Visit to a remote-handling contractor. Its operators, wearing headsets in a control room, are to do light picking and switching work in halls that are closed to people during runs. The halls have stairs, gangways and shelves made for adults, so they want a teleoperated bipedal humanoid robot, 40 a year. Their own workshop will look after the fleet.

What they need:

- The control station sends 31 body axes and six drives for each hand, and every one must have its counterpart.
- Height is about 1.67 m, to suit the operator's eye level. Gangways are 0.7 m wide.
- Each hand carries 1.5 kg at arm's length, with at least 700 mm from shoulder to fingertips.
- The knees bend at least 120 degrees, to reach the bottom shelf.
- Their balance software is tuned for 62.5 kg. The hoist trolley takes 80 kg at most.
- It runs for two hours on its own battery at a mean draw of 500 W, on a supply of 46 V at most.
- The operator needs depth of view ahead, a close view of what each hand touches, and a map of the surroundings.
- It always works under an overhead fall tether, hooked on with 10 mm shackles.
- One stop, by hand on the robot or by radio, must take power from every drive while the computers stay on.
- A technician must be able to change any joint drive as a unit with hand tools.

The halls are dry, level underfoot and between 10 and 35 °C, with some dust.

They aim at 70,000 euros each for parts and workshop time, and won't pay for tooling that 40 a year can't carry. How we make it and whom we buy from is up to us.

---

**What a bent leg has to hold**

I size the legs at the hoist's limit of 80 kg. The robot stands with its knees bent 48 degrees, which puts the knee 358 × sin 25° = 151 mm ahead of the ankle. With the weight over one ankle, the knee holds 80 × 9.81 × 0.151 = 119 N m, or half of that on two legs. In a deep squat the shin leans 38 degrees: 80 × 9.81 × 0.22 / 2 = 86 N m a knee. A drive of 110 N m rated and 340 N m peak covers standing on two legs, squatting and the shocks of stepping; one bent leg alone asks slightly more than the rated torque.

The hips stand 110 mm from the middle, so one-legged stance asks up to 80 × 9.81 × 0.11 = 86 N m in roll. The roll drive gives 75 rated and 160 peak. That is enough for a step, but not for standing on one leg at length.

**Where the axes go**

The station's 31 axes are six in each leg, three in the waist, seven in each arm and two in the neck. At the hip I put roll first, then yaw, then pitch. With pitch first, both other drives would hang on the hip's fastest axis. The price is a pitch axis 135 mm below the roll axis. Roll and yaw cross in one milled cradle with a second bearing opposite its drive. The waist needs the same crossing, so it uses the same cradle: one program, three pieces.

**Four sizes of joint drive**

Thirty-one separate drives can't be made or stocked at this price. I make one hollow-shaft module in four diameters: four of 112 mm, seven of 96, twelve of 66 and eight of 46. Each has a frameless motor, a crossed roller bearing, two encoder rings and its own driver board.

Most use bought strain wave sets, which are short and free of backlash. Hip pitch and knee don't: the largest of these sets, size 25, bears repeated peaks of 178 N m at most, and a footfall can ask 340. A single 7:1 planetary stage asks too much of the motor. It would need 340 / 7 = 49 N m, about 150 kPa of shear in its 75 mm air gap. Two stages of 5:1 leave 14.3 N m with losses, or 45 kPa. At 0.105 N m/A that is 136 A, and the board gives 150 A at peak. The suns and planets are hobbed from 16MnCr5 and case-hardened; the ring gear is cut in 42CrMo4.

**A knee drive halfway up the thigh**

A drive on the knee axis would be simplest, but it sits 262 mm from the hip instead of 125, with (262/125)² = 4.4 times the inertia. So the drive goes up the thigh and turns the knee through a crank of 28 mm and two rods.

The knee bends 137 degrees, so at both ends the crank is 68.5 degrees off square. There each rod carries 340 / (2 × 0.028 × cos 68.5°) = 17 kN, or 98 MPa on its 17 × 10 mm bush; the liner bears 140. A single rod would put about 195 MPa there. With two, one pushes while the other pulls, and their forces stay out of the bearings.

**Ankles worked by two rods**

Motors at the foot would be heavy where it hurts most. Two 66 mm modules, with bought planetary sets of 42:1, lie in the shin, and their 38 mm cranks push rods to a post on the foot, 40 mm ahead of the ankle. Equal strokes pitch the foot and opposite strokes roll it. With the cranks and the foot level, both together give 2 × 19 / 0.038 × 0.04 = 40 N m rated and 105 peak. At 80 kg on one foot that holds the weight 51 mm ahead of the ankle continuously, and 134 mm for a moment.

**Arms that carry 1.5 kg**

From shoulder to grip is 705 mm, so the load makes 10.4 N m at the shoulder. Of the 29 rated, 18.6 are left for the arm itself, say 6.3 kg at 0.3 m; its real weight must be checked against that. At the elbow the load takes 6.0 of the 29 N m. The wrist is tight: 1.5 × 9.81 × 0.172 = 2.5 of 3.5 N m, which leaves 1.0 for the hand. Forearm twist and neck share that drive size. Leaning with both arms out, I estimate that the waist's 81 N m hold up to 20 degrees continuously; this is still to be tested.

Each finger has a bought screw actuator of 100 N on a lever of 11 mm, and a crossed link bends its second segment. Tendons would save room in the finger, but they stretch and need retensioning, which the workshop would have to do on ten fingers.

**Forty a year, without moulds**

The links are milled from 7075 blocks and the module housings are turned, so a change costs a program and not a die. The trunk's plates are 6061, since they are large and lightly loaded. The 37 different covers and small brackets are sintered in PA12; a mould for each would never pay back at this volume. Gears, shafts and knee rods are steel.

**Power, cables and the stop**

A battery of 1,170 Wh, 46.2 V when full, slides into the trunk. A contactor feeds three 60 A fuses: one for each leg and one for the upper body. The stop button behind the neck and the radio stop break the contactor's coil. That cuts all 43 drives, while a converter ahead of the contactor keeps the computers alive.

Cables run from module to module, through the hollow shafts or in loops beside the joints. The leg harness loops outward beside the hip, which leaves about 50 mm a side in the gangway. A stereo camera in the brow, a camera at each wrist and a lidar in the head serve the operator.

**Putting it together, and taking a drive out**

Each module is built, run in and calibrated on the bench. Then come the pelvis, hips, thighs, shins and feet, the waist and trunk, the head, and the arms with their hands. Each section gets its covers as it is finished. A module is held by one bolt circle on its mounting face and one on its output, with dowels that take the torque, so it comes out as a unit once its cover and link are off and any cable is drawn from its shaft, for which the contacts must first leave their plug. With eleven of them the lip seal sits in the plate that carries the module, and stays there.

**Check against the brief**

- 31 axes and six drives a hand: met.
- Height: met, about 1.69 m with straight legs and a level head.
- Gangway: the robot is about 0.6 m wide over the hip cables, with the upper arms straight down and the forearms raised in front, since hanging arms would brush these cables. With the elbows out, as drawn, it is over 0.7 m, so the controller must keep them in. Its sway in walking is to be tested; if the room is too little, the hip loops must come in.
- Reach: met, 819 mm from the shoulder's centre to the fingertips.
- 1.5 kg a hand: to be tested, because the wrist has little or nothing in reserve. So wrist pitch must get a 100:1 set of the same size, at half the speed, if the maker confirms its torque.
- Knee bend: met, 137 degrees.
- 62.5 kg: missed. The pieces add up to an estimated 72 kg, so the balance software must be retuned. No cheap change takes out 9.5 kg, so I ask the buyer whether that can be done. The 80 kg limit isn't shown yet: with 3 kg in the hands the estimate is 75 kg, so the robot must be weighed, and the buyer asked what jolt the trolley bears when the tether catches a fall.
- Two hours: 1,170 / 500 = 2.3 h from a full charge, and less when charging ends lower; two hours take 1,000 Wh, or 85% of it. To be tested, since the mean draw is an estimate.
- 46 V: missed. The battery's cells reach 11 × 4.2 = 46.2 V when full, and braking can lift the drive rail to 49 V, where a chopper loads it with a resistor. That can overcharge a full battery too, so the chopper must start just under 46 V and charging end lower still, as far as the two hours allow.
- Views and map: fitted, to be tested with operators. The head's own ring hides the lidar's view straight ahead and behind, so the map fills in only as the robot turns. If the buyer needs it whole at once, the lidar must move clear of the ring.
- Shackles: they fit, as the eyes open 16.4 mm. The eyes' M8 threads in the 8 mm top plate are to be tested with a fall. One diameter of aluminium thread is too little for that: the eyes need longer shanks, with steel nuts below the plate, and are dropped only with these on.
- Stop: met by the circuit.
- Changing a drive: possible with hand tools by layout; access to be tested.
- Stairs, dust and 35 °C: to be tested. Every module has a lip seal at its output.
- Cost: not costed, so the 70,000 euros aren't shown; parts and workshop hours must be priced before release. The shared modules and cradle, the bought strain wave sets and the printed covers serve it.

One weak spot can't stay: there are no brakes, so the legs fold when power goes and the tether has to catch the robot, beside whoever pressed its stop button. The driver boards we make must short their motors' windings when the rail goes dead, so that the joints sink slowly; how slowly has to be tested.

Two more weak spots stay open. The modules have no hard stops; the controller must keep the thigh from meeting the hip roll drive at 104 degrees back, and the arm from meeting the trunk at 16 degrees inward. With the power off it can't, so the links at hip, knee and shoulder need stops. The fastest joints reach their top speeds only unloaded and at 46 V, so ending the charge lower can cost hip pitch and knee a little of theirs, and the 33 V of an empty battery over a quarter. The buyer must say what speeds the balance software needs.

None of these changes is in the model that follows. The shorted windings, the eyes' nuts, the chopper and charging limits, the retuned balance software, the wrist's new set, the hard stops and the pricing hold up its release.

design.py (build123d, millimetres) builds the pieces and their assembly, and ends with product, the parts list, where each made piece names the folder of its shop programs. Part 1 of 5:

FILE: design.py
"""Teleoperated biped humanoid, 1.67 m, with 31 body axes and two hands of six drives each."""
import functools
import math
from bisect import bisect
from collections import defaultdict
from contextlib import contextmanager
from dataclasses import dataclass, replace
from itertools import accumulate

from build123d import *


# ---------------------------------------------------------------- sizes: fits and fasteners
PITCH = {2: 0.4, 2.5: 0.45, 3: 0.5, 4: 0.7, 5: 0.8, 6: 1.0, 8: 1.25}
CLEAR = {2: 2.4, 2.5: 2.9, 3: 3.4, 4: 4.5, 5: 5.5, 6: 6.6, 8: 9}
HEAD = {2: 3.8, 2.5: 4.5, 3: 5.5, 4: 7, 5: 8.5, 6: 10, 8: 13}
SINK = {2: 4.4, 2.5: 5.1, 3: 6.1, 4: 7.8, 5: 9.5, 6: 11, 8: 14.5}
LENGTHS = (4, 5, 6, 8, 10, 12, 14, 16, 20, 25, 30, 35, 40, 45, 50, 55, 60, 65, 70, 75, 80)
SLIP, FINE = 0.04, 0.01  # a pilot is so much under its bore; one that centres a reducer
SNUG = 0.02  # a dowel's hole in the piece that comes off is reamed so much over size
TRUE_PLACE = 0.02  # zone of the dowel holes about the pilot, in a bearing housing and in the rigid ring, which is ordered jig-ground to it
SHIM, NIP = 0.2, 0.02  # each ring of an output bearing is measured and gets the shim, 0.15 to 0.35, that makes it so much wider than its seat
BOND = 0.06  # play of a bonded seat
PRESS = 0.04
N7, K5 = 0.02, 0.01  # a bearing's seat is so much under size, and a ball bearing's shaft so much over
CUP = 0.02  # a drawn needle cup is so much over size until it is pressed in
TIGHT = {2: 1.98, 3: 2.99, 8: 7.98, 10: 9.98}  # reamers for m6 pins that only their fit holds
LEAD = 0.4  # lead-in chamfer
BOARD = 1.6


# ---------------------------------------------------------------- sizes: the four joint modules
@dataclass(frozen=True)
class Drive:
    """A joint module. Its mounting face is z = 0, its output points to +z."""
    d: int  # outside diameter
    plate: float  # thickness of the link plate that carries it
    pilot: float  # spigot in that plate
    centre: float  # spigot on the output flange
    mount: tuple  # bolt circles: count, thread, diameter, angle of the first screw, screw length
    out: tuple
    tie: tuple
    hub: tuple
    dowels: tuple  # count at each face, diameter, length, length at the mounting face, angles of the first on the mount and tie circles
    seal: tuple  # bore, outside, width
    bearing: tuple
    rotor_bearing: tuple
    z_bearing: float  # front face of the output bearing
    clamp: tuple  # ring behind its inner race: thickness, and how far its middle is set into the bore
    gear: tuple  # rigid ring outside, tooth circle, length of the set, ring width, room round the cup
    boss: tuple  # of the reducer's output: bore, outside, thickness under the screws
    waist: tuple  # grooves round the bearing housing: count, first edge, width, root diameter
    motor: tuple  # stator outside, air gap, length; radius of the flutes between the housing's ribs
    rotor: tuple  # length of its hub, depth of its magnet ring
    phases: tuple  # the stator's three leads: diameter, circle, angles
    tube: tuple  # outside, bore
    tube_bearing: tuple
    rings: tuple  # encoder rings: outside of the output's, bore and outside of the motor's
    board: tuple  # outside, number of its ears, angle of the first
    pad: tuple  # thermal pad: x of its outer end, length, width
    socket: tuple  # width, distance from the axis, angles, height of the plug's head, amperes
    cover: tuple  # thickness, and what is left of it under the tie screws
    kind: str = ""

    name = property(lambda s: f"{s.d} {s.kind}".strip())
    large = property(lambda s: s.d > 90)  # their flutes run from the motor's floor out through the cover
    nose = property(lambda s: s.plate + 1)
    rim = property(lambda s: max(s.d + 1, math.ceil(s.mount[2] + SINK[s.mount[1]]) + 2) / 2)  # of the link plate
    tightness = property(lambda s: 0.5 if s.d < 50 else 1)  # the smallest rings bear half the interference
    retainer = property(lambda s: s.z_bearing < 0)  # without one, the bearing's outer ring is the pilot and the link plate clamps it
    shoulder = property(lambda s: s.bearing[1] - (5 if s.bearing[1] > 30 else 2.5))
    lip = property(lambda s: min(s.shoulder, s.seal[1] - 2 * s.tightness))
    z_seal = property(lambda s: max(s.z_bearing + 1, SPIGOT - s.seal[2]))
    z_face = property(lambda s: min(s.z_bearing - PROUD, 0))
    z_inner = property(lambda s: s.z_bearing - s.bearing[2])
    z_shim = property(lambda s: s.z_inner - SHIM)
    z_hub = property(lambda s: s.z_shim + s.clamp[1])
    z_gear = property(lambda s: s.z_hub - s.clamp[0])
    z_motor = property(lambda s: s.z_gear - s.gear[2])
    z_ring = property(lambda s: s.z_motor + s.gear[3])
    z_stator = property(lambda s: s.z_motor - MOTOR_WALL)
    z_rotor = property(lambda s: s.z_stator - s.motor[2])
    z_cover = property(lambda s: s.z_rotor - BOARD_ROOM)
    z_rear = property(lambda s: s.z_cover - s.cover[0])
    z_seats = property(lambda s: (s.z_motor - 1 - s.rotor_bearing[2], s.z_rotor + s.rotor[0]))
    z_tube = property(lambda s: (s.z_rotor - TUBE_END, max(s.z_bearing, 0)))
    output_ring = property(lambda s: OUTPUT_RING if s.d < 50 else MAGNET_RING)  # its thickness
    z_tail = property(lambda s: s.z_cover - TRANSISTOR - GAP_PAD / 2 - s.tube_bearing[2])


SPIGOT, PROUD, MOTOR_WALL, BOARD_ROOM, COVER_FLOOR, CODE_RING, CUP_WALL, TRANSISTOR, GAP_PAD = 2, 1.5, 2.5, 5, 1.5, 1.5, 0.5, 1.1, 0.8
TUBE_END, TUBE_LEAD, OUTPUT_RING, BOARD_EAR, LEAD_END, STATOR_PEG = 4, 0.15, 1, 2.3, 1, 1.5
HUB_COLLAR, MAGNET_RING = 0.5, 2.5  # the output's encoder ring from the rotor, and its thickness under a made board
READ_BEYOND, READ_ASIDE = 2.5, 0.5  # its read head from its rim; both heads from the board's middle, clear of the transistors
D46 = Drive(46, 5, 31, 9, mount=(4, 2.5, 39, 45, 10), out=(4, 2.5, 17, 45, 6), tie=(4, 2, 35, 0, 30), hub=(6, 2.5, 10.5, 0, 8), dowels=(1, 2, 6, 8, 22.5, 67.5),
            seal=(24, 28, 3), bearing=(15, 26, 5), rotor_bearing=(8, 12, 3.5), z_bearing=-2, clamp=(0, 0), gear=(40, 28, 10, 4, 30), boss=(6.5, 18, 3), waist=(0,),
            motor=(30, 20, 10, 40), rotor=(3.5, 2), phases=(1, 25, (150, 180, 210)), tube=(5, 4.3), tube_bearing=(7, 11, 2.5), rings=(11, 13.5, 18.5),
            board=(29, 2, 72), pad=(), socket=(6, 11, (22, -22), 4, 5), cover=(5, 3))
D66 = Drive(66, 8, 49, 16, mount=(6, 3, 60, 30, 14), out=(6, 4, 31, 30, 8), tie=(6, 3, 54, 0, 40), hub=(6, 5, 19, 0, 14), dowels=(2, 3, 10, 12, 0, 30),
            seal=(40, 46, 4), bearing=(30, 55, 10), rotor_bearing=(12, 21, 5), z_bearing=-1.5, clamp=(1.5, 0), gear=(60, 43, 26.5, 6.5, 48), boss=(10, 28, 4.5), waist=(2, -14.5, 3, 53),
            motor=(48, 33, 15.5, 22), rotor=(3.5, 3), phases=(1.5, 41, (124, 136, 228)), tube=(8, 7), tube_bearing=(9, 14, 3), rings=(14, 27, 33),
            board=(47, 3, 48), pad=(-20, 18, 23), socket=(8, 18.5, (15, -15), 5.5, 20), cover=(5.5, 2.5))
D96 = Drive(96, 10, 80, 24, mount=(6, 4, 88, 30, 14), out=(8, 5, 42, 22.5, 12), tie=(6, 4, 75, 30, 50), hub=(8, 6, 30, 0, 18), dowels=(2, 4, 12, 12, 0, 0),
            seal=(62, 70, 4), bearing=(50, 80, 13), rotor_bearing=(17, 26, 5), z_bearing=5, clamp=(4, 4), gear=(85, 63, 34, 10, 67), boss=(20, 40, 5.5), waist=(1, -13, 16.5, 82),
            motor=(68, 46, 21, 30), rotor=(3.5, 5), phases=(2, 58, (128, 140, 232)), tube=(14, 13), tube_bearing=(15, 20, 3.5), rings=(21, 38, 44),
            board=(66, 3, 42), pad=(-23, 15.5, 27), socket=(14, 23, (0,), 0, 25), cover=(6, 2))
# The largest motor has a stack of 36 between its end windings: 14 kPa of shear in its air gap give the rated 4.6 N m, and 45 kPa the peak 14.3.
D112 = Drive(112, 10, 86, 24, mount=(6, 5, 100, 30, 20), out=(6, 6, 60, 30, 14), tie=(9, 4, 103, 0, 100), hub=(3, 6, 56, 60, 30), dowels=(3, 5, 14, 20, 60, 20),
             seal=(74, 82, 4), bearing=(70, 86, 8), rotor_bearing=(17, 26, 5), z_bearing=-4, clamp=(4, 0), gear=(112, 90, 38, 38, 0), boss=(16, 80, 15), waist=(0,),
             motor=(96, 75, 44, 20), rotor=(14, 4), phases=(3.5, 80, (134, 180, 226)), tube=(12, 11), tube_bearing=(15, 20, 3.5), rings=(21, 38, 44),
             board=(88, 3, 48), pad=(-23, 14, 48), socket=(15, 34, (0,), 12, 60), cover=(8, 2))
D66_SHORT = replace(D66, kind="short", hub=(*D66.hub[:4], 10), clamp=(0, 0), gear=(60, 43, 19.5, 6.5, 48), boss=(10, 37.5, 2), waist=(0,))  # ankles
# Forearm twist and neck: the bearing (C0 3.1 kN) bears a tilt of 43 N m, and the elbow's peak torque puts 39 on it.
D46_WIDE = replace(D46, kind="wide", plate=6.5, pilot=36, mount=(6, 2.5, 41, 30, 10), out=(6, 2.5, 17, 30, 6), hub=(6, 2.5, 12.5, 0, 10), dowels=(1, 2, 6, 6, 0, 67.5),
                   bearing=(20, 36, 8), z_bearing=2.5, clamp=(1.5, 0), boss=(7.5, 18, 3), tube=(6, 5.3))
MOTOR_OF = {D46: D46_WIDE, D66_SHORT: D66}  # whose motor, board and cover a module shares
STRAIN_WAVE = {46: "size 11, flat", 66: "size 17, high-torque cup", 96: "size 25, high-torque cup"}
END_WINDING, SHRUNK_HUB, FLANGE_ROOM, PIN_BORE = 4, 26, (21, 44, 18), (10, 19)  # of the 112 module; the room in its flange: inside, outside, depth
ANKLE_MODULE, ANKLE_SUN, ANKLE_PLANET, ANKLE_RINGS, ANKLE_CUP = 0.5, 34, (26, 23), (86, 83), (46.5, 7)  # six stepped planets between a fixed and an output ring, 42:1
ANKLE_STAGES = (1 + ANKLE_RINGS[0] / ANKLE_SUN, 1 / (1 - ANKLE_RINGS[0] * ANKLE_PLANET[1] / (ANKLE_RINGS[1] * ANKLE_PLANET[0])))
MODULE, SUN, PLANET, RING = 1.25, 18, 27, 72  # two planetary stages of 5:1 in the hip pitch and knee modules
FIRST_NEEDLE, OUTPUT_NEEDLE, PIN_STUB = (8, 12, 8), (16, 22, 16), (8, 8)  # a planet's bearing: bore, outside, width; the output pins end in dowels
CARRIER, CHEEK, GEAR_GAP, BACKLASH, WASHER, END_PLAY, STAGE_GAP = 4, 2, 0.25, 0.06, 0.5, 0.1, 0.8
ORBIT = MODULE * (SUN + PLANET) / 2
STAGE = 1 + RING / SUN
RING_PILOT, SUN_BORE, SUN_WAY, PLANET_WAY, RING_WAIST = 95.5, 15, 28, 38, (98, ((5, 10), (17, 18)))  # the waist: root diameter, start and width of each groove
Z_CAGE = D112.z_gear - OUTPUT_NEEDLE[2] - 2 * (WASHER + END_PLAY) - CARRIER  # rear faces of the output carrier, the first carrier and its cheek
Z_CARRIER = Z_CAGE - STAGE_GAP - CARRIER
Z_CHEEK = Z_CARRIER - FIRST_NEEDLE[2] - 2 * (WASHER + END_PLAY) - CHEEK
PLANET_GEAR, OUTPUT_PLANET = ((PLANET, d - N7, width) for _, d, width in (FIRST_NEEDLE, OUTPUT_NEEDLE))  # teeth, bore, width
FIRST_SUN, SECOND_SUN = (SUN, SUN_BORE, round(Z_CARRIER - WASHER - END_PLAY - GEAR_GAP - D112.z_motor, 2)), (SUN, D112.tube[0] + 0.6, round(D112.z_gear - WASHER - END_PLAY - Z_CARRIER, 2))
RIB, FLUTE_START = 1.5, 5.5
FLAT_SOCKET = (9, 5.8, 5, 14)  # of the 96 module, lying on its board: length, height, depth of its mouth, length of its plug's body

# ---------------------------------------------------------------- sizes: skeleton and pose
HIP_Y, ROLL_Z, HIP_DROP, THIGH, SHIN = 110, 785, 135, 262, 358
YAW_X, WAIST_X, WAIST_Z = 10, 33, 965
SHOULDER_X, SHOULDER_Y, SHOULDER_Z = 67, 196, 1238
SHOULDER_REACH, ARM_TOP, ARM_LOW, FORE_TOP, FORE_LOW, WRIST, FLANGE = 57, 129, 166, 135.5, 102.5, 48, 44
NECK_X, NECK_Z, NECK_REACH = 61, 1424, 40
HIP_BEND, KNEE_BEND, NOD = 23, 48, 28
ANKLE_BEND = KNEE_BEND - HIP_BEND
ANKLE_Z = ROLL_Z - HIP_DROP - THIGH * math.cos(math.radians(HIP_BEND)) - SHIN * math.cos(math.radians(ANKLE_BEND))
ARM_AXES = ("shoulder pitch", "shoulder roll", "shoulder yaw", "elbow", "forearm twist", "wrist pitch", "wrist roll")
ARM_POSE = {"right": (38, 26, 41, 39, -34, -11, 7), "left": (36, 20, 66, 68, -35, 10, 11)}  # forward, out, turned in, elbow, twist, wrist pitch, wrist roll
ARM_RANGE = ((-117, 207), (-36, 160), (-148, 148), (-12, 143), (-153, 153), (-55, 55), (-55, 55))
FINGER_BEND, THUMB_BEND, THUMB_SWING = 10, 16, 36

# ---------------------------------------------------------------- sizes: pelvis and waist
PLATE, DECK_Z, CRADLE_END, CRADLE_FLOOR, PIVOT_BEARING = 10, 875, 61, 37, (20, 32, 7)
MOUNT_OFF, LUG_OFF = CRADLE_END + D96.nose, CRADLE_END + 1  # from a cradle's centre to its drive and to its second bearing
PELVIS_BACK = [(59, 812, 9), (59, 734, 51), (161, 734, 51), (161, 808, 51), (118, 851, 10), (118, DECK_Z)]
ROLL_CLOCK = 60  # the hip roll modules' plugs point so far out from straight up
BACK_SCREWS, LUG_SCREWS, TRUSS_SCREWS, TRUSS_Y = (-95, -55, 55, 95), (-22, 2), (-52, 110), 123
TRUSS = [(-66, 885), (-58, 846, 6), (-30, 846, 6), (8, 868, 8), (52, 868, 8), (84, 842, 6), (104, 826, 6), (124, 885)]
TRUSS_WINDOWS = ([(-44, 856), (-2, 878), (-44, 878)], [(58, 878), (96, 848), (96, 878)])
BOW_ROOM = [(24, 90, 9), (40, 77, 9), (111, 77, 9), (111, 140)]  # y, x
IMU_AT, IMU_SCREWS, JUNCTION_Y, JUNCTION_SCREWS = (75, 0), [(0, 15), (0, -15)], 92, [(22, 0), (-22, 0)]
BASE_Z = DECK_Z + D96.nose
UPRIGHT = [(74, BASE_Z - WAIST_Z), (74, -62, 10), (89, -30, 10), (48, 52, 22)]
UPRIGHT_SCREWS, HIP_COVER_SCREWS, APRON_SCREWS = (-66, -22, 22, 66), [(78, -34), (-78, -34), (46, 28), (-46, 28)], (-35, 35)
UPRIGHT_DOWELS, UPRIGHT_DOWEL = (-44, 44), (5, 14)  # they take the pitch module's torque into the base
UPRIGHT_WINDOWS = {True: [(28, -58), (64, -58), (70, -30), (62, -2)], False: [(10, -60), (62, -60), (68, -20), (42, 24)]}
SPINE_SCREWS, SPINE_THICK = [(14, 28), (14, -28), (38, 28), (38, -28)], 12

# ---------------------------------------------------------------- sizes: legs; y is measured outward from the leg's middle
HIP_FOOT, TIE_HOLES, THIGH_Y, HIP_PAD, KNEE_DRIVE = 12, 12, 41, 6, 125
THIGH_OUTLINE = [(-57, 52, 3), (-30, 38, 12), (22, 56, 40), (64, 14, 40), (44, -48, 25), (57, -95, 30), (57, -140, 57), (38, -302, 38), (-38, -302, 38), (-57, -140, 57)]
WEB, WEB_WINDOW = [(-4, -190), (-4, -217), (38, -217), (38, -190)], (9, 30, -20, 20)
WEB_SCREWS, KNEE_COVER_SCREWS = [(4, -198), (30, -197), (30, -210)], [(-46, -174), (-42, -206), (45, -176)]
WEB_DOWELS, WEB_DOWEL, THIGH_WAY = [(3, -210), (18, -197)], (8, 20), [(-24, -65, 6.5), (-33, -69, 6.5)]
KNEE_BEARING, KNEE_FLOAT, KNEE_CRANK, CRANK_DISC, KEY, KEY_DEPTH = (30, 42, 7), 0.2, 28, 76, (8, 7, 56), 3.3
ROD_BUSH, ROD_EYE, ROD_PLAY, PIN_CAP = (17, 19, 10), 13, 0.3, (22, 1.5, 9, 3)  # the cap: diameter and thickness of its brim, and of its boss
CRANK_PIN, PIN_LENGTH, PIN_ROOT, CRANK_WELL = 14, ROD_BUSH[2] + 2 * ROD_PLAY, 1, (36, 7)
HIP_REACH, HIP_OFF, CRANK_Y = HIP_DROP - CRADLE_FLOOR - D96.nose, THIGH_Y - D112.nose, THIGH_Y + D112.nose
KNEE_COVER, KNEE_CAP = (59, 44, 27), (98, 72, 5, 1.5)  # radii and depth; diameter, screw circle, thickness, height of its bosses. The lower end is widened round the rods
KNEE_HUB = (38, 26, 1.5)  # the ring on the knee's axis: outside, inside, height
GUIDE_SCREWS = [(41, -16), (-39, 17), (-35, -26)]
HORN, HORN_BEND, HORN_LEGS, HORN_ANGLES = (22, 17), (16, -7, 14), (16, 26), (53, 45)  # outside and bore; place of its bend; lengths below and above it; slope, and lean of the upper leg outward
SHIN_HALF, SHIN_FACE, FORK, ANKLE_DRIVES = 38, 25, 16, (102, 170)
KNEE_SPACER, KNEE_SHAFT_CAP = (30.1, 33.6, THIGH_Y + PLATE - KNEE_BEARING[2] - SHIN_HALF), (CLEAR[6], 33.6, 3)
CLAMP_HALF, CLAMP_TOP, CLAMP_SLIT, CLAMP_SCREWS = 22, 29, 1.6, [(y, 21) for y in (-28.5, -9.5, 9.5, 28.5)]
SHIN_SIDE = [(33, -26, 26), (CLAMP_HALF, -4, 26), (CLAMP_HALF, CLAMP_TOP, 2), (-CLAMP_HALF, CLAMP_TOP, 2), (-CLAMP_HALF, -10, 22), (-9, -30, 12),
             (-9, -170), (-13, -SHIN - 13, 12.8), (13, -SHIN - 13, 12.8), (13, -335, 30), (9, -305, 40), (33, -212, 60)]
SHIN_FRONT = [(SHIN_HALF, 30), (SHIN_HALF, -212, 80), (FORK + 10, -310, 80), (FORK + 10, -SHIN - 20)]
ANKLE_CRANK, CRANK_THICK, ROD_BAR, BALL, ROD_END, CROSS_HALF, ANKLE_PIN, ANKLE_NEEDLE = 38, 8, (40, 36, -13), (17, 16), 24, 22, 10, 14
ANKLE_WASHER, ANKLE_PLAY, CUP_PROUD = (14, 26, 1.5), 0.05, 0.8  # each thrust washer is bonded round the end of its needle cup
PAD, FOOT_THICK = 10, 22
FOOT_TOP = PAD + FOOT_THICK - ANKLE_Z
SOLE = [(-76, -38, 36), (20, -38, 100), (120, -46, 100), (168, -36, 34), (168, 36, 34), (120, 46, 100), (20, 38, 100), (-76, 38, 36)]
ARCH = (-4, 84)
HEEL, TOE = (-100, ARCH[0]), (ARCH[1], 200)
POST_SCREWS = {"heel": [(-27, 14), (-27, -14)], "toe": [(34, 18), (34, -18)]}

# ---------------------------------------------------------------- sizes: trunk frame and what it carries
FRAME_X, FRAME_Y, FRAME_Z, SIDE_PLATE, SHELF, TRAY = (-27, 122), 100, (1048, 1320), 6, 8, 2
SHELF_SCREWS, TRAY_SCREWS, SHELL_SCREW_Y = (-14, 26, 68, 110), (1075, 1170, 1299), 42
FLANK_SCREWS, BATTERY_SCREWS, SIDE_SOCKET = [(-14, 1131), (102, 1098), (-12, 1280)], [(18, 1067), (70, 1067)], (45, 1078)
SHOULDER_RING, SHOULDER_BORE, SHOULDER_CIRCLE, NECK_CIRCLE = 118, 90, 103, 66
EYE_AT, EYE_NECK, EYE_RING = (46, 84), 14, (46, 12, 3.8)  # the ring: height over the top plate, radius, half thickness
NECK_LEAD = (215, 1331, 8, 28.5)  # the neck pitch module's cable: angle, height and size of its hole in the post, and the radius at which it climbs
STOP_AT, STOP_TILT, STOP_BLOCK, PANEL = (-46, 0, 1333), 42, (30, 40, 14, 45), 3  # the contacts: plan, and their two ends behind the panel's face
PANEL_PARTS, PANEL_THREAD, PANEL_TURN = {"Main switch": (-81, 78, 1150), "Charging socket": (-81, 78, 1114)}, 19, 16
BOXES = {  # tray (-1 rear, 1 front), middle (y, z), size (y, z, depth), grams, sold as
    "Motion computer": (-1, (0, 1124), (114, 110, 36), 560, "compact PC 12 V 45 W with heat sink"),
    "Vision computer": (1, (0, 1122), (104, 92, 30), 380, "embedded GPU computer 12 V 25 W with heat sink and four powered GMSL2 camera ports"),
    "Control unit": (1, (0, 1236), (140, 104, 32), 520, "real-time control unit 12 V 15 W with 16-port gigabit switch, bus gateways and radio stop receiver")}
POWER_BOARD, POWER_Z, POWER_SCREWS, STANDOFF = (104, 76), 1232, [(47, 33), (-47, 33), (47, -33), (-47, -33)], 12
POWER_PLUGS = {"supply": (10, -30), "left arm": (33, -30), "right arm": (-33, -30), "neck": (-14, -30), "waist pitch": (-33, 30), "waist roll": (-13, 30), "legs": (12, 32), "brake": (31, 30),
               "low voltage": (25, 0), "buses": (0, 0), "left fan": (46, 0), "right fan": (-46, 0)}
BRAKE_AT, BRAKE, BRAKE_SCREWS = (78, 1193), (44, 30, 16), [(17, 0), (-17, 0)]
FAN_AT, FAN_SCREWS = [(76, 1232), (-76, 1232)], [(16, 16), (-16, -16)]
HUNG = {  # under the top plate: middle (x, y), size, grams, sold as
    "Contactor": ((101, 0), (40, 48, 50), 260, "DC contactor 60 V 150 A with precharge, 12 V coil"),
    "Fuse block": ((20, 0), (36, 76, 36), 150, "covered fuse block 60 V with three 60 A slow fuses and a negative bar"),
    "Converter 12 V": ((92, -52), (36, 44, 22), 70, "DC-DC converter 48 V to 12 V 150 W")}
HUNG_SCREWS = [(0, 16), (0, -16)]

# ---------------------------------------------------------------- sizes: arms and hands
ARM_OFF, WRIST_OFF, YOKE, SMALL_YOKE, YOKE_GRIP = 25, 18, 6.5, 5, 4.5  # a module's mounting face from the limb's middle; thickness of the plate on its output, and under its screws
YOKES = {  # by the module carried: half width, thickness and length of the stout upper part, and of the ribs inside their height, inner edge and start
    D66: (26, 10.5, 68, (3.5, 20.5, 43)), D46_WIDE: (12, 9.2, 70, (4.3, 0, 55))}
ARM_RIB, ARM_WINDOW, ARM_BOX, ARM_BOX_SCREWS = (6, 86), 133, (30, 28, 16), [(10, 0), (-10, 0)]
YOKE_TURN = 42.5  # the upper arm's covers turn round the shoulder yoke's lower part
FOOT_OF = {D46_WIDE: 6, D66: 6.5, D96: HIP_FOOT}
HAND_FLANGE = (40, 31.5, 6)  # 4 x M3
KNUCKLES, KNUCKLE_Z, PALM_Z = [(108, 28.5), (112, 9.5), (108, -9.5), (100, -28.5)], -1, (-17, -13)
PALM = [(0, -24), (8, -24, 8), (30, -40, 20), (84, -40, 6), (99, -4, 10), (99, 40, 6), (30, 40, 20), (8, 24, 8), (0, 24)]
PHALANX, FINGERTIP, FINGER_HALF, FINGER_GAP, FINGER_RANGE = 42, 40, 7.5, 3.5, 84
TONGUE, PUSH_ARM, LINK_ARM, LINK_ANGLES, BASE_SCREWS = (-3.4, 1.6), 11, 6.5, {-1: -125, 1: 140}, [(-48, 0), (-36, 0)]
TRUNNION, POST_HALF, ACTUATOR = (-55, 9.5), 3, (4, 42, 13, 18)  # the actuator's case: its two ends from the trunnion, width, height
THUMB_AT, THUMB_SPREAD, THUMB_SEAT, THUMB_HUB, THUMB_SHAFT = (34, 26, -27), 50, (4, 7), 7, (5, 1.8, 6.5)  # the shaft: diameter, height of its flat, length
SERVO_SCREWS, HAND_COVER_SCREWS, HAND_BOARD_SCREWS = [(18, 26), (28, 26)], [(40, 19), (33, -31)], [(22, 12), (22, -12)]
FINGER_PAD, PALM_PAD = (26, 13, 2), (12, 62, 3)
STRUT_WALL, STRUT_SCREWS, STRUT_FOOT = (15.5, 18, 24, 10), [(x, z) for x in (3.5, 12) for z in (6, -6)], 4  # the wall: length, inner and outer face, top
HAND_BOARD, HAND_CONVERTER = (20, 32, 7), (20, 32, 10)
CAMERA_POST, CAMERA_TILT, CAMERA_ARM, CAMERA_PLATE, CAMERA_SCREWS = 72, 42, 88, 6.5, [(0, 10), (0, -10)]

# ---------------------------------------------------------------- sizes: skin. Rows are z, x from, x to, y from, y to, fullness
WALL, TRUNK_WALL = 2, 2.5
TRUNK = [(976, -83, 152, -113, 113, 4), (1000, -85, 156, -116, 116, 4), (1080, -87, 166, -122, 122, 4), (1160, -86, 178, -131, 131, 3.8), (1230, -84, 186, -139, 139, 3.6),
         (1285, -76, 180, -139, 139, 3.6), (1318, -60, 164, -131, 131, 3.6), (1342, -32, 140, -112, 112, 3.4), (1357, 0, 114, -84, 84, 3), (1365, 22, 98, -46, 46, 2.5)]
BACKPACK = [(1004, -88, -40, -52, 52, 6), (1080, -94, -40, -62, 62, 6), (1220, -94, -40, -64, 64, 6), (1300, -84, -40, -60, 60, 6)]
FLANK = [(-130, 900), (-130, 1002), (-77, 1002, 8), (-52, 1133, 300), (-50, 1270, 90), (8, 1340, 75), (115, 1338, 70), (160, 1262, 70), (146, 1100, 300), (135, 900)]
FLANK_RIM, FLANK_SEAM, SHOULDER_VENT = (4, 1.2), 0.8, (80, 108, 4)  # the bead round each flank: width, height; the shut line over the shoulder; a hole ahead of the lifting eye
HIP_ARCH = [(-84, 930), (-68, 1000), (-30, 1065), (38, 1090), (99, 1070), (129, 1010), (136, 930), (30, 880)]
SHOULDER_HOLE, NECK_HOLE, BELLY_Z, CHIN_DISH = 124, 58, 1008, (55, 1332, 44)  # the dish: half width, floor, radius
HIP_COVER = [(99, -78, 10), (99, 87, 97)]
HIP_DOME = [(104, 99), (120, 99), (135, 98), (144, 94), (149, 83), (151.5, 65), (152.5, 44)]  # y, half length
APRON = [(887, -79, 79, -112, 112, 6), (920, -96, 96, -108, 108, 4.4), (950, -105, 105, -104, 104, 4), (975, -106, 106, -104, 104, 4)]
COLLAR = [(1352, -2, 98, -44, 44, 2.2), (1372, 12, 95, -38, 38, 2.1), (1392, 25, 93, -32, 32, 2)]
HEAD_WIDTH, HEAD_FLARE, BAND = 52, 0.1, 0.6  # half width at the neck axis, its growth with height, and the visor's share of it
BAND_OUTLINE = [(70, -50), (160, -50), (160, 240), (-60, 240), (-60, 166), (30, 166, 70), (102, 106, 70), (95, 20, 150)]
HEAD_PROFILES = {
    0: [(-24, -22), (-36, 30), (-38, 110), (-33, 172), (-8, 200), (30, 212), (77, 198), (123, 158), (136, 108), (124, 45), (99, -24), (40, -30)],
    0.4: [(-23, -21), (-35, 30), (-37, 110), (-32, 170), (-7, 197), (30, 207), (74, 191), (116, 152), (130, 104), (120, 42), (97, -24), (39, -29)],
    0.72: [(-20, -19), (-33, 30), (-35, 110), (-30, 165), (-5, 188), (28, 191), (66, 173), (102, 138), (117, 94), (110, 35), (90, -24), (38, -28)],
    0.9: [(-16, -14), (-29, 32), (-32, 107), (-27, 156), (-4, 172), (24, 170), (59, 153), (92, 123), (107, 83), (101, 28), (81, -22), (35, -23)],
    1: [(-8, -4), (-22, 36), (-26, 103), (-21, 143), (-2, 154), (21, 153), (52, 141), (82, 115), (97, 78), (91, 26), (72, -15), (32, -13)]}
HEAD_WINDOW, THROAT = [(-9, 47), (-18, 88), (-13, 124), (4, 139), (38, 139), (71, 118), (89, 84), (83, 33), (63, -1), (29, 22)], 0.86
HEAD_PANEL, HEAD_RIDGE = (45, 22, 88, 0.8), [(-34, 29, 148), (-35, 38, 114), (-33.5, 45, 83), (-31, 48, 49), (-23, 48, 8)]  # sunk in the window's front wall: half width, from, to, depth
VISOR_TOP, CHIN, EAR = 166, 86, (52, 56)
LIDAR_AT, LIDAR_TILT, LIDAR, LIDAR_SCREWS = (47, 0, 157), 14, (65, 36, 44, 24), [(x, y) for x in (24, -24) for y in (18, -18)]  # diameter and height of the body, the dome, number of ribs
EYES_AT, EYES, LENS, EYE_SCREWS = (96, 115), (64, 22, 24), (25, 12, 8), [(18, 0), (-18, 0)]  # the lenses: half their distance, diameter, length
SENSOR_HALF, SENSOR_PLATE, SENSOR_SCREWS = 26, 4, [(26, 178), (74, 173)]
HEAD_FRAME_SCREWS, HEAD_SEAM_SCREWS = [(48, -7), (27, 11), (-22, 38), (-17, 1)], [(-19, 140), (-24, 56), (62, -14)]
HEAD_FRAME, HEAD_FRAME_GRIP, HEAD_FOOT = (8, WRIST_OFF + D46_WIDE.nose + 8), 4, 8  # the frame: thickness, outer face
HEAD_BASE = [(-60, -50), (70, -50), (60, 20), (-60, 90)]  # here the left shell is solid from the frame outward
BULKHEAD, BULKHEAD_Y = [(-8, 122), (62, 108), (62, 222), (-8, 222)], 37.3  # beside the lidar, it ties the crown to the window's roof
SLOT_HALF, SLOT_DEPTH = 34.5, 58
SHOULDER_DRUM, ELBOW_DRUM, WRIST_DRUM, DRUM_BLEND = (44, 60, 6), (40, 52, 9), (25, 41, 6), 16  # radius, half length, edge
SHOULDER_SKIN = [(-114.5, -46, 46, -42, 42, 2.5), (-80, -50, 50, -41, 41, 2.9), (-45, -56, 56, -41, 41, 3.6), (0, -57, 57, -41, 41, 4.5)]
UPPER_ARM_SKIN = [(16, -44, 44, -42, 41, 3), (90, -46, 46, -47, 46, 3), (135, -45.5, 45.5, -47, 48, 2.8), (179.5, -45.5, 45.5, -46, 46, 2.5)]
UPPER_ARM_END = [(60, 200), (60, 158), (-2, 52, 20), (-28, 42, 20), (-45, 20), (-60, 20), (-60, 200)]
ELBOW_SKIN = [(0.5 - FORE_TOP, -45, 45, -43, 43, 2.2), (-95, -46, 46, -43, 42, 2.5), (-50, -47, 47, -40, 39, 3.2), (0, -47, 47, -35, 35, 4)]
ELBOW_SCOOP = ((14.5, -42), 13.5)  # a point (y, z) of the flat that lets the elbow fold, and its slope
FOREARM_SKIN = [(0, -39, 39, -22, 22, 4), (25, -41, 41, -32, 32, 3.2), (60, -43, 43, -39, 39, 2.6), (FORE_LOW - 0.5, -44, 44, -44, 44, 2.2)]
WRIST_HALF, WRIST_EDGE = 30, 16
HAND_SKIN = [(6, -27, 27, -30, 19, 3.5), (18, -36, 36, -36, 20, 4), (36, -43, 43, -42, 20, 5), (70, -43, 43, -42, 18, 7), (90, -42, 42, -42, 17, 8)]
LIMB_SCREWS = {  # the bracket's face; screws into it (y, z); screws across the seam
    "shoulder": (ARM_OFF + D66.nose + YOKES[D66][1], [(10, -62), (-10, -62)], [(37.5, -70), (-37.5, -70)]),
    "upper arm": (ARM_OFF + D66.plate, [(0, 146), (0, 68)], [(40, 152), (-38, 152), (-38, 70)]),
    "elbow": (ARM_OFF + D66.nose + YOKE, [(0, -80), (0, -112)], [(-36, -70), (-36, -120), (30.5, -127)]),
    "forearm": (WRIST_OFF + D46.nose + SMALL_YOKE, [(0, 56), (0, 84)], [(34, 76), (-34, 76)])}
GUARD_SCREWS, WRIST_COVER_SCREW, SERVICE_PORT = [(-14, 50), (-14, 58)], 20, (-30, 1085)
CAP_SCREWS, CAP_FLOOR = (3, 89, 90), 2.5
BOSS_FOOT, PILOT, CAMERA_LEAD = 2, 1.75, 46
CORE, JACKET, BUS_PAIR, COAX, LIDAR_CABLE = {0.25: 1.05, 0.35: 1.2, 1: 1.7, 1.5: 2, 4: 3.2, 6: 3.7}, 0.35, 1.4, 1.4, 3.5  # a core's diameter over its FEP, by its mm2
NECK_CABLE, FOREARM_CABLE, BRANCH_CABLE, MAIN_CABLE = (round(2 * (CORE[area] + JACKET), 1) for area in (0.25, 0.35, 1.5, 6))
ARM_CABLE, SHAFT_LOOP = 3.5, 11.1  # two cores of 1 mm2 and the bus pair, twisted together without a jacket; radius of the bend into a shaft
KNEE_RANGE = 137
LEVER_ANGLE = 90 - KNEE_RANGE / 2  # the knee's lever stands square to the thigh in mid range
ANKLE_ROD, ANKLE_RODS, ANKLE_CRANK_RANGE, CRANK_BOSS = 10, (220, 153), (-64, 46), 12.5
SIDES = (("left", 1), ("right", -1))


# ---------------------------------------------------------------- sketches and features
def top(z=0):
    return Plane.XY.offset(z)


def front(x=0):
    """Sketch axes y and z."""
    return Plane.YZ.offset(x)


def side(y=0):
    """Sketch axes x and z; it faces -y."""
    return Plane.XZ.offset(-y)


def polar(r, angle, about=(0, 0)):
    return about[0] + r * math.cos(math.radians(angle)), about[1] + r * math.sin(math.radians(angle))


def circle_of(count, d, start=0, about=(0, 0)):
    return [polar(d / 2, start + 360 * k / count, about) for k in range(count)]


def both(points):
    """The points and their mirror images across the second axis."""
    return [(s * p[0], *p[1:]) for p in points for s in (1, -1)]


def symmetric(half):
    return [*half, *((-p[0], *p[1:]) for p in reversed(half) if p[0])]


def outline(corners, plane=Plane.XY, r=0):
    """A polygon of corners (u, v) or (u, v, radius)."""
    ends = []
    for k, corner in enumerate(corners):
        a, b, c = (Vector(*p[:2]) for p in (corners[k - 1], corner, corners[(k + 1) % len(corners)]))
        radius, u, v = corner[2] if len(corner) > 2 else r, (a - b).normalized(), (c - b).normalized()
        half = math.radians(u.get_angle(v)) / 2
        ends.append([b + u * (radius / math.tan(half)), b + (u + v).normalized() * (radius / math.sin(half) - radius), b + v * (radius / math.tan(half))] if radius else [b])
    edges = []
    for this, after in zip(ends, ends[1:] + ends[:1]):
        edges += [Edge.make_three_point_arc(*this)] if len(this) == 3 else []
        edges += [Edge.make_line(this[-1], after[0])] if (after[0] - this[-1]).length > 1e-6 else []
    return facing(Face(Wire(edges)), plane)


def facing(face, plane):
    return plane.from_local_coords(face if face.normal_at().Z > 0 else -face)


def rectangle(u0, u1, v0, v1, plane=Plane.XY, r=0):
    return outline([(u0, v0), (u1, v0), (u1, v1), (u0, v1)], plane, r)


def hull(circles, plane=Plane.XY):
    """The outline drawn taut round circles (u, v, radius), listed anticlockwise."""
    pairs = list(zip(circles, circles[1:] + circles[:1]))
    normals = [math.degrees(math.atan2(b[1] - a[1], b[0] - a[0]) - math.acos((a[2] - b[2]) / math.dist(a[:2], b[:2]))) for a, b in pairs]
    edges = []
    for k, (a, b) in enumerate(pairs):
        sweep = (normals[k] - normals[k - 1]) % 360
        edges += [Edge.make_three_point_arc(*(polar(a[2], normals[k - 1] + sweep * f, a) for f in (0, 0.5, 1))), Edge.make_line(polar(a[2], normals[k], a), polar(b[2], normals[k], b))]
    return facing(Face(Wire(edges)), plane)


def discs(d, points=((0, 0),), plane=Plane.XY):
    with BuildSketch(plane) as sketch:
        with Locations(*points):
            Circle(d / 2)
    return sketch.sketch


def curve(points, plane=Plane.XY):
    """A smooth closed outline through the points."""
    return facing(Face(Wire([Edge.make_spline([Vector(*p) for p in points], periodic=True, parameters=list(range(len(points) + 1)))])), plane)


def chamfered(profile):
    """Points (radius, z) of a round piece from its corners (diameter, z) or (diameter, z, chamfer)."""
    points = []
    for k, corner in enumerate(profile):
        a, b, c = (Vector(p[0] / 2, p[1]) for p in (profile[k - 1], corner, profile[(k + 1) % len(profile)]))
        points += [b + (q - b).normalized() * corner[2] for q in (a, c)] if len(corner) > 2 else [b]
    return [(p.X, p.Y) for p in points]


def half_section(profile):
    return outline(chamfered(profile), Plane.XZ)


def pocket(sketch, depth):
    extrude(sketch, -depth, mode=Mode.SUBTRACT)


def spots(plane, points, back=False):
    """Places on a face, with z out of it; back: the face looks against the plane's normal."""
    return [plane.location * Pos(*p) * Rot(180 * back, 0, 0) for p in points]


def drill(places, *steps):
    """Holes of one or more steps (diameter, depth)."""
    for d, depth in steps:
        with Locations(*places):
            Cylinder(d / 2, depth, align=(Align.CENTER, Align.CENTER, Align.MAX), mode=Mode.SUBTRACT)


def tap(places, m, depth=None):
    """Blind tapped holes; the core drill runs two pitches deeper."""
    depth = depth or 2.5 * m
    drill(places, (m, depth), (m - PITCH[m], depth + 2 * PITCH[m]))


def sink(places, m, through, deep=None):
    """Counterbored clearance holes for cap screws."""
    drill(places, (SINK[m], deep or m), (CLEAR[m], through))


def seat(places, d, depth, lead=LEAD):
    """A bore that fits, with its lead-in."""
    drill(places, (d, depth))
    if lead:
        with Locations(*places):
            Cone(d / 2, d / 2 + lead, lead, align=(Align.CENTER, Align.CENTER, Align.MAX), mode=Mode.SUBTRACT)


def involute(teeth, tip, root, thinning, turn=0):
    """For each tooth, the points of its two flanks from root to tip and back; 20 degree pressure angle."""
    pitch, angle = MODULE * teeth / 2, math.radians(20)
    base = pitch * math.cos(angle)
    unrolled = lambda r: math.tan(math.acos(min(base / r, 1))) - math.acos(min(base / r, 1))
    half = lambda r: math.degrees((math.pi * MODULE / 2 - thinning) / (2 * pitch) + unrolled(pitch) - unrolled(r))
    radii = [root + (tip - root) * k / 5 for k in range(6)]
    return [[polar(r, turn + 360 * k / teeth + s * half(r)) for r in radii[::-s]] for k in range(teeth) for s in (-1, 1)]


def toothed(flanks, plane=Plane.XY):
    edges = []
    for flank, after in zip(flanks, flanks[1:] + flanks[:1]):
        edges += [Edge.make_spline([Vector(*p) for p in flank]), Edge.make_line(flank[-1], after[0])]
    return facing(Face(Wire(edges)), plane)


def outer_teeth(teeth):
    return involute(teeth, MODULE * (teeth / 2 + 1), MODULE * (teeth / 2 - 1.25), BACKLASH)


def spline_teeth():
    return involute(SUN, MODULE * (SUN / 2 + 1) + BOND, MODULE * (SUN / 2 - 0.8), -SLIP)


def ring_teeth():
    return involute(RING, MODULE * (RING / 2 + 1.25), MODULE * (RING / 2 - 0.85), -BACKLASH)


# ---------------------------------------------------------------- standard parts
def make_cap_screw(m, length):
    with BuildPart() as screw:
        revolve(half_section([(0, -length), (m, -length), (m, 0), (HEAD[m], 0), (HEAD[m], m), (0, m)]), Axis.Z)
        pocket(outline(circle_of(6, 0.9 * m), top(m)), 0.55 * m)
    return screw.part


def make_tapping_screw(length):
    with BuildPart() as screw:
        revolve(half_section([(0, -length), (0.4, -length), (2.2, 1.8 - length), (2.2, 0), (4.2, 0), (4.2, 1), (2.8, 1.8), (0, 1.8)]), Axis.Z)
    return screw.part


def make_pin(d, length):
    with BuildPart() as pin:
        revolve(half_section([(0, 0), (d, 0, d / 10), (d, length, d / 10), (0, length)]), Axis.Z)
    return pin.part


def make_ring(bore, d, width):
    with BuildPart() as ring:
        revolve(half_section([(bore, 0), (d, 0), (d, width), (bore, width)]), Axis.Z)
    return ring.part


def race(bearing):
    """The diameter at which a bearing's two rings meet."""
    return round(bearing[0] + 0.32 * (bearing[1] - bearing[0]), 1)


# ---------------------------------------------------------------- joint modules, inside
def bolt_points(circle):
    count, _, d, start, _ = circle
    return circle_of(count, d, start)


def mount_dowels(s):
    return circle_of(s.dowels[0], s.mount[2], s.dowels[4])


def gear_dowels(s):
    return circle_of(s.dowels[0], s.tie[2], s.dowels[5])


def out_dowels(s):
    return circle_of(s.dowels[0], s.out[2])


def board_points(s):
    """The screws in the board's ears, each beside a rib of the motor housing; as seen on the board, which lies face down."""
    return circle_of(s.board[1], s.motor[0] + 4, s.board[2])


def face_down(points):
    return [(x, -y) for x, y in points]


def ears(points, plane=Plane.XY, play=0):
    return [hull([(0.75 * x, 0.75 * y, BOARD_EAR + play), (x, y, BOARD_EAR + play)], plane) for x, y in points]


def recess(s):
    return min(s.motor[0], s.tie[2] - SINK[s.tie[1]] - 1.6)


def phase_points(s):
    """As seen on the driver board."""
    return [polar(s.phases[1] / 2, angle) for angle in s.phases[2]]


def read_head_points(s):
    """The output's and the motor's, as seen on the driver board. One stands beside its ring and the other over its ring's rim, where the fields turn in the board's plane."""
    return (READ_ASIDE, -s.rings[0] / 2 - READ_BEYOND), (READ_ASIDE, s.rings[2] / 2)


def socket_points(s):
    return [polar(s.socket[1], angle) for angle in s.socket[2]]


def socket_pins(s):
    """About the socket's place: its two supply pins, its two bus pins, and the supply pins' hole, which has a square millimetre for each 10 A."""
    half, hole = s.socket[0] / 2, math.ceil(10 * math.sqrt(0.4 * s.socket[4] / math.pi)) / 10
    if s is D96:
        return [(4, 4.5), (4, -4.5)], [(4, 1), (4, -1)], hole
    return [(0, 0.45 * half), (0, -0.45 * half)], [(-0.6 * half, 0), (0.6 * half, 0)], hole


def dowel_seats(places, d, depth=None):
    """Blind reamed holes that hold their dowels."""
    depth = depth or 1.5 * d
    drill(places, (d, depth), (round(d - 0.2, 1), depth + 1))


def tap_for(places, circle, grip):
    """Tapped holes for a bolt circle whose screws pass through so much metal."""
    _, m, _, _, length = circle
    tap(places, m, length - grip + 1.75 * PITCH[m])


def mount_screws(s, at):
    """In the plate that carries a module: counterbored bolt circle and dowel holes. at: the module's place."""
    sink([at * p for p in spots(top(s.plate), bolt_points(s.mount))], s.mount[1], s.plate)
    drill([at * p for p in spots(top(s.plate), mount_dowels(s))], (s.dowels[1] + SNUG, s.plate))


def mount_holes(s, at, lead=LEAD):
    """With the pilot bore and, for a module without a retainer, the seat of its seal."""
    seat([at * Rot(180, 0, 0)], s.pilot, s.plate if s.retainer else s.z_bearing, lead)
    if not s.retainer:
        drill([at * Pos(0, 0, s.plate)], (s.lip, s.plate))
        seat([at * Pos(0, 0, s.plate)], *s.seal[1:])
    mount_screws(s, at)


def output_holes(s, at, thick, sunk=True, grip=None):
    """In the plate that a module turns: pilot bore and cable way, bolt circle, dowel holes."""
    seat([at * Pos(0, 0, s.nose) * Rot(180, 0, 0)], s.centre, thick)
    drill([at * p for p in spots(top(s.nose + thick), bolt_points(s.out))], (CLEAR[s.out[1]], thick), *[(SINK[s.out[1]], thick - (grip or out_grip(s)))] * sunk)
    drill([at * p for p in spots(top(s.nose + thick), out_dowels(s))], (s.dowels[1] + SNUG, thick))


def out_grip(s):
    """What is left of the link under the head of an output screw."""
    return {2.5: 2, 4: 2.5, 5: 4, 6: 4}[s.out[1]]


def tie_grip(s):
    return s.z_ring - s.z_cover + s.cover[1]


def turn_grooves(s, grooves):
    for z, width, root in grooves:
        revolve(half_section([(root, z), (s.d, z), (s.d, z - width), (root, z - width)]), Axis.Z, mode=Mode.SUBTRACT)


def waist_grooves(s):
    """Upper edge, width and root diameter of each."""
    return [(s.waist[1] - (s.waist[2] + RIB) * k, *s.waist[2:]) for k in range(s.waist[0])]


def bearing_housing_profile(s):
    bearing_end = [(s.shoulder, s.z_shim + NIP), (s.bearing[1], s.z_shim + NIP), (s.bearing[1], s.z_face, 0.3), (s.d, s.z_face, LEAD)]
    if s is D112:
        return [*bearing_end, (s.d, s.z_ring, LEAD), (RING_PILOT - SLIP, s.z_ring), (RING_PILOT - SLIP, s.z_ring - 1, 0.3), (RING_PILOT - 2, s.z_ring - 1), (RING_PILOT - 2, s.z_ring), (s.shoulder, s.z_ring)]
    skirt, room = s.z_ring - s.gear[3] / 2 + 0.15, s.gear[4]
    ledge = s.z_inner - 1.5 if room > s.shoulder else s.z_ring + 3.5 * s.tie[1]
    return [*bearing_end, (s.d, skirt, LEAD), (s.gear[0], skirt, LEAD), (s.gear[0], s.z_ring), (room, s.z_ring), (room, ledge), (s.shoulder, ledge)]


def make_bearing_housing(s):
    """Holds the output bearing and the reducer's rigid ring; dowels take the torque in at one face and out at the other."""
    face, back = top(s.z_face), top(s.z_ring)
    with BuildPart() as housing:
        revolve(half_section(bearing_housing_profile(s)), Axis.Z)
        turn_grooves(s, waist_grooves(s))
        if s is D112:
            for circle in (s.mount, s.tie):
                drill(spots(face, bolt_points(circle)), (circle[1], s.z_face - s.z_ring))
        else:
            tap_for(spots(face, bolt_points(s.mount)), s.mount, s.plate - s.mount[1] - s.z_face)
            tap_for(spots(back, bolt_points(s.tie), True), s.tie, tie_grip(s))
        dowel_seats(spots(face, mount_dowels(s)) + spots(back, gear_dowels(s), True), s.dowels[1])
    return housing.part


def retainer_profile(s):
    end, bore = s.z_seal + s.seal[2], s.bearing[1] + SLIP
    return [(s.seal[1], end, 0.3), (s.pilot - SLIP, end, LEAD), (s.pilot - SLIP, 0), (s.d, 0, LEAD), (s.d, s.z_face, LEAD), (bore, s.z_face, 0.3), (bore, s.z_bearing), (s.lip, s.z_bearing), (s.lip, s.z_seal), (s.seal[1], s.z_seal)]


def make_retainer(s):
    """Centred on the output bearing's outer ring, which it clamps; it carries the seal and the module's pilot."""
    with BuildPart() as retainer:
        revolve(half_section(retainer_profile(s)), Axis.Z)
        drill(spots(top(), bolt_points(s.mount)), (CLEAR[s.mount[1]], -s.z_face))
        drill(spots(top(), mount_dowels(s)), (s.dowels[1] + SNUG, -s.z_face))
    return retainer.part


def motor_housing_profile(s):
    """The turned blank; the room for the stator is milled round the bearing hub."""
    d, width = s.rotor_bearing[1] - N7 * s.tightness, s.rotor_bearing[2]
    first, second = s.z_seats
    if s is D112:
        register = [(RING_PILOT - 2, s.z_motor), (RING_PILOT - 2, s.z_motor + 1), (RING_PILOT - SLIP, s.z_motor + 1, 0.3), (RING_PILOT - SLIP, s.z_motor), (s.d, s.z_motor, LEAD)]
    else:
        skirt = s.z_motor + s.gear[3] / 2 - 0.15
        register = [(s.gear[0], s.z_motor), (s.gear[0], skirt, LEAD), (s.d, skirt, LEAD)]
    return [(d, s.z_motor, 0.3), *register, (s.d, s.z_cover + 1.7), (s.d - 3 - SLIP, s.z_cover + 1.7), (s.d - 3 - SLIP, s.z_cover, LEAD), (s.motor[0], s.z_cover, LEAD),
            (s.motor[0], second), (d, second, 0.3), (d, second + width), (d - 1.6, second + width), (d - 1.6, first), (d, first)]


def flutes(s, z):
    for middle in circle_of(s.tie[0], s.motor[0] + 2 * (MOTOR_WALL + s.motor[3]), s.tie[3] + 180 / s.tie[0]):
        pocket(discs(2 * s.motor[3], [middle], top(z)), -s.z_rear)

def make_motor_housing(s):
    """Carries the stator, clocked by its peg, and the driver board, whose ears lie in pockets of the rim."""
    screws = face_down(board_points(s))
    with BuildPart() as housing:
        revolve(half_section(motor_housing_profile(s)), Axis.Z)
        revolve(half_section([(rotor_hub(s), s.z_stator), (s.motor[0], s.z_stator), (s.motor[0], s.z_rotor), (rotor_hub(s), s.z_rotor)]), Axis.Z, mode=Mode.SUBTRACT)
        flutes(s, s.z_stator if s.large else s.z_motor - FLUTE_START)
        drill(spots(top(), bolt_points(s.tie)), (CLEAR[s.tie[1]], -s.z_rear))
        drill(spots(top(s.z_stator), [peg_point(s)], True), (s.dowels[1] + 0.05, STATOR_PEG + 0.2))
        extrude(ears(screws, top(s.z_cover), 0.2), BOARD, mode=Mode.SUBTRACT)
        tap(spots(top(s.z_cover + BOARD), screws, True), 2)
    return housing.part


def peg_point(s):
    return (s.motor[0] + s.motor[1]) / 4, 0


def rotor_hub(s):
    return s.rotor_bearing[1] + (3 if s.d < 50 else 5)


def rear_cover_profile(s):
    """The tube's bearing seat is turned with the register; a lip behind the bearing keeps dirt out."""
    (bore, d, _), island, rim = s.tube_bearing, s.z_cover - TRANSISTOR - GAP_PAD, s.z_cover - 0.3
    return [(bore - 0.5, s.z_tail - 0.3), (d - 2, s.z_tail - 0.3), (d - 1.4, s.z_tail), (d - N7 / 2, s.z_tail), (d - N7 / 2, island, 0.3), (recess(s) + 0.2, island), (recess(s) + 0.2, rim), (s.motor[0], rim), (s.motor[0] + 0.6, s.z_cover),
            (s.d - 3, s.z_cover), (s.d - 3, s.z_cover + 1.5, 0.3), (s.d, s.z_cover + 1.5), (s.d, s.z_rear, LEAD), (bore - 0.5, s.z_rear, LEAD)]


def cover_island(s):
    """Circles round what stands in the cover's recess: the bearing's boss, and the land that takes the transistors' heat. Where no cutter would pass, it runs on to the rim."""
    boss = (0, 0, s.tube_bearing[1] / 2 + 1.5)
    if not s.pad:
        return [boss]
    x, length, width = s.pad
    far, near, y = x + 4 if recess(s) / 2 + x > 8 else -s.d, x + length - 4, width / 2 - 4
    return [boss, (near, y, 4), (far, y, 4), (far, -y, 4), (near, -y, 4)]


def make_rear_cover(s):
    inside, (thick, ledge), island = top(s.z_cover), s.cover, cover_island(s)
    with BuildPart() as cover:
        revolve(half_section(rear_cover_profile(s)), Axis.Z)
        pocket(ears(face_down(board_points(s)), inside, 0.2), 2.3)  # room for the heads of the board's screws
        with BuildSketch(inside) as room:
            Circle(recess(s) / 2)
            add(hull(island) if s.pad else discs(2 * island[0][2]), mode=Mode.SUBTRACT)
            if corners := [v for v in room.vertices() if v.X < 0 and math.hypot(v.X, v.Y) > recess(s) / 2 - 0.1]:
                fillet(corners, 3.5)
        extrude(amount=COVER_FLOOR - thick, mode=Mode.SUBTRACT)
        if s.large:
            flutes(s, 0)
        sink(spots(top(s.z_rear), bolt_points(s.tie), True), s.tie[1], thick, thick - ledge)
        if s is D96:  # its socket and plug lie in a notch, and need no room behind the module
            pocket(rectangle(s.socket[1] - 2, s.d, -s.socket[0] / 2 - 0.5, s.socket[0] / 2 + 0.5, top(s.z_cover + 1.5), 3.2), thick + 1.5)
            drill(spots(inside, circle_of(*CAP_SCREWS)), (3, thick))
        else:
            drill(spots(inside, socket_points(s)), (s.socket[0] + 0.5, thick))
    return cover.part


def output_flange_profile(s):
    under, shoulder, face, end = s.z_seal + 0.5, race(s.bearing) - 0.5, s.z_bearing - NIP, s.z_gear + (0.5 if s is D112 else -SPIGOT)
    return [(s.tube[1], s.nose + SPIGOT, LEAD), (s.centre - SLIP, s.nose + SPIGOT, LEAD), (s.centre - SLIP, s.nose), (s.seal[0], s.nose, LEAD), (s.seal[0], under), (shoulder, under), (shoulder, face),
            (s.bearing[0], face), (s.bearing[0], s.z_hub, LEAD), (s.boss[0] - FINE, s.z_hub), (s.boss[0] - FINE, end, 0.3), (s.tube[0] + SLIP, end, 0.3), (s.tube[0] + SLIP, s.z_tube[1]), (s.tube[1], s.z_tube[1])]


def make_output_flange(s):
    """Its rear spigot centres the reducer's output, and its stepped bore the cable tube; both are turned with the bearing seat."""
    with BuildPart() as flange:
        revolve(half_section(output_flange_profile(s)), Axis.Z)
        tap_for(spots(top(s.nose), bolt_points(s.out)), s.out, out_grip(s))
        tap_for(spots(top(s.z_hub), bolt_points(s.hub), True), s.hub, s.clamp[0] + s.boss[2])
        dowel_seats(spots(top(s.nose), out_dowels(s)), s.dowels[1])
        if s is D112:
            dowel_seats(spots(top(s.z_hub), planet_points(), True), TIGHT[PIN_STUB[0]], PIN_STUB[1] + 0.5)
            inside, outside, depth = FLANGE_ROOM
            revolve(half_section([(inside, s.z_hub), (outside, s.z_hub), (outside, s.z_hub + depth), (inside, s.z_hub + depth)]), Axis.Z, mode=Mode.SUBTRACT)
    return flange.part


def clamp_ring_profile(s):
    bore, land = s.boss[0] + SLIP, race(s.bearing) - 0.5
    if s is D112:
        return [(bore, s.z_hub, 0.3), (land, s.z_hub), (land, s.z_hub - 0.5), (s.boss[1], s.z_hub - 0.5), (s.boss[1], s.z_gear, 0.3), (bore, s.z_gear)]
    if not s.clamp[1]:
        return [(s.boss[0] + 0.3, s.z_hub), (land, s.z_hub), (land, s.z_gear), (s.boss[0] + 0.3, s.z_gear)]
    nose, back = s.bearing[0] - SLIP, s.z_shim - s.clamp[0]
    return [(bore, s.z_hub, 0.3), (nose, s.z_hub, 0.3), (nose, s.z_shim), (land, s.z_shim), (land, back, 0.3), (s.boss[1] + 1, back, 0.3), (s.boss[1] + 1, s.z_gear), (bore, s.z_gear)]


def make_clamp_ring(s):
    """Seats on the flange and clamps the output bearing's inner ring. In the planetary module it is the output carrier's front cheek."""
    with BuildPart() as ring:
        revolve(half_section(clamp_ring_profile(s)), Axis.Z)
        drill(spots(top(s.z_hub), bolt_points(s.hub)), (CLEAR[s.hub[1]], s.clamp[0]))
        if s is D112:
            seat(spots(top(s.z_gear), planet_points(), True), OUTPUT_NEEDLE[0], s.clamp[0])
    return ring.part


def tube_length(s):
    return s.z_tube[1] - s.z_tube[0]


def make_cable_tube(s):
    """Carries the cable through the module, and the output's angle back to the board. Its faced ends stop on shoulders, which sets the encoder's gap."""
    d, bore = s.tube
    return make_turned([(bore, 0), (d, 0, TUBE_LEAD), (d, tube_length(s), TUBE_LEAD), (bore, tube_length(s))])


def encoder_hub_profile(s):
    """On the cable tube's rear end. One journal carries the output's encoder ring, against the collar, and runs in the cover's bearing."""
    journal, face, collar = s.tube_bearing[0], s.z_rotor + 0.1, s.z_rotor - HUB_COLLAR
    return [(s.tube[0] + SLIP, face, 0.3), (s.rings[0], face), (s.rings[0], collar), (journal, collar), (journal, s.z_tail, 0.3), (s.tube[1], s.z_tail, 0.3), (s.tube[1], s.z_tube[0]), (s.tube[0] + SLIP, s.z_tube[0])]


def rotor_shaft_profile(s):
    d, bore, collar = s.rotor_bearing[0] + K5 * s.tightness, s.tube[0] + 0.5, race(s.rotor_bearing) - 0.1
    end = s.z_motor + (math.floor(FIRST_SUN[2]) if s is D112 else s.gear[3])
    nose = (SUN_BORE if s is D112 else s.rotor_bearing[0]) + PRESS * s.tightness
    return [(bore, end), (nose, end, 0.3), (nose, s.z_motor + GEAR_GAP), (collar, s.z_motor + GEAR_GAP), (collar, s.z_motor - 1), (d, s.z_motor - 1), (d, s.z_rotor + 0.5, 0.3), (bore, s.z_rotor + 0.5)]


def make_rotor_shaft(s):
    with BuildPart() as shaft:
        revolve(half_section(rotor_shaft_profile(s)), Axis.Z)
    return shaft.part


def make_stator(s):
    """Potted, with a peg on its front. Its winding ends in three tinned leads, which pass through the driver board and are soldered before the cover goes on."""
    d, gap, length, _ = s.motor
    with BuildPart() as stator:
        revolve(half_section([(gap + 0.6, 0), (d - BOND, 0), (d - BOND, length), (gap + 0.6, length)]), Axis.Z)
        extrude(discs(s.phases[0], face_down(phase_points(s))), -BOARD_ROOM - LEAD_END)
        extrude(discs(s.dowels[1], [peg_point(s)], top(length)), STATOR_PEG)
    return stator.part


def make_rotor(s):
    """A magnet bell that reaches over the bearing hub; a collar on its back centres the encoder ring.
    The largest is shrunk on its shaft, where the least interference, 0.025, holds 37 N m; the others' bonded seats see 2.3 MPa at most."""
    (hub, depth), gap, boss, collar = s.rotor, s.motor[1], race(s.rotor_bearing) - 0.1, s.rings[1] - SLIP
    if s is D112:
        bore, end, sleeve = s.rotor_bearing[0] + K5 - PRESS, s.motor[2] - END_WINDING, [(SHRUNK_HUB, MOTOR_WALL), (SHRUNK_HUB, hub - 1)]
    else:
        bore, end, sleeve = s.rotor_bearing[0] + BOND, s.motor[2] - 1, []
    with BuildPart() as rotor:
        revolve(half_section([(bore, 0.5), (collar - 1.5, 0.5), (collar - 1.5, -1), (collar, -1, 0.3), (collar, 0), (gap, 0), (gap, end), (gap - 2 * depth, end),
                              (gap - 2 * depth, MOTOR_WALL), *sleeve, (boss, hub - 1), (boss, hub), (bore, hub, 0.3)]), Axis.Z)
    return rotor.part


def make_circular_spline(s):
    with BuildPart() as spline:
        extrude(discs(s.gear[0] - FINE, plane=top(s.z_motor)), s.gear[3])
        drill([Location()], (s.gear[1] + 0.2, -s.z_rear))
        drill(spots(top(), bolt_points(s.tie)), (CLEAR[s.tie[1]], -s.z_rear))
        drill(spots(top(), gear_dowels(s)), (s.dowels[1] + SNUG, -s.z_rear))
    return spline.part


def make_flexspline(s):
    d, (bore, boss, thick), rim = s.gear[1], s.boss, s.z_motor + 0.4
    floor = s.z_gear - thick
    with BuildPart() as cup:
        revolve(half_section([(bore, s.z_gear), (boss, s.z_gear), (boss, floor + CUP_WALL), (d, floor + CUP_WALL), (d, rim), (d - 2 * CUP_WALL, rim), (d - 2 * CUP_WALL, floor), (bore, floor)]), Axis.Z)
        drill(spots(top(s.z_gear), bolt_points(s.hub)), (CLEAR[s.hub[1]], thick))
    return cup.part


def make_wave_generator(s):
    return make_ring(s.rotor_bearing[0], s.gear[1] - 2 * CUP_WALL - 0.2, s.gear[3] - GEAR_GAP)
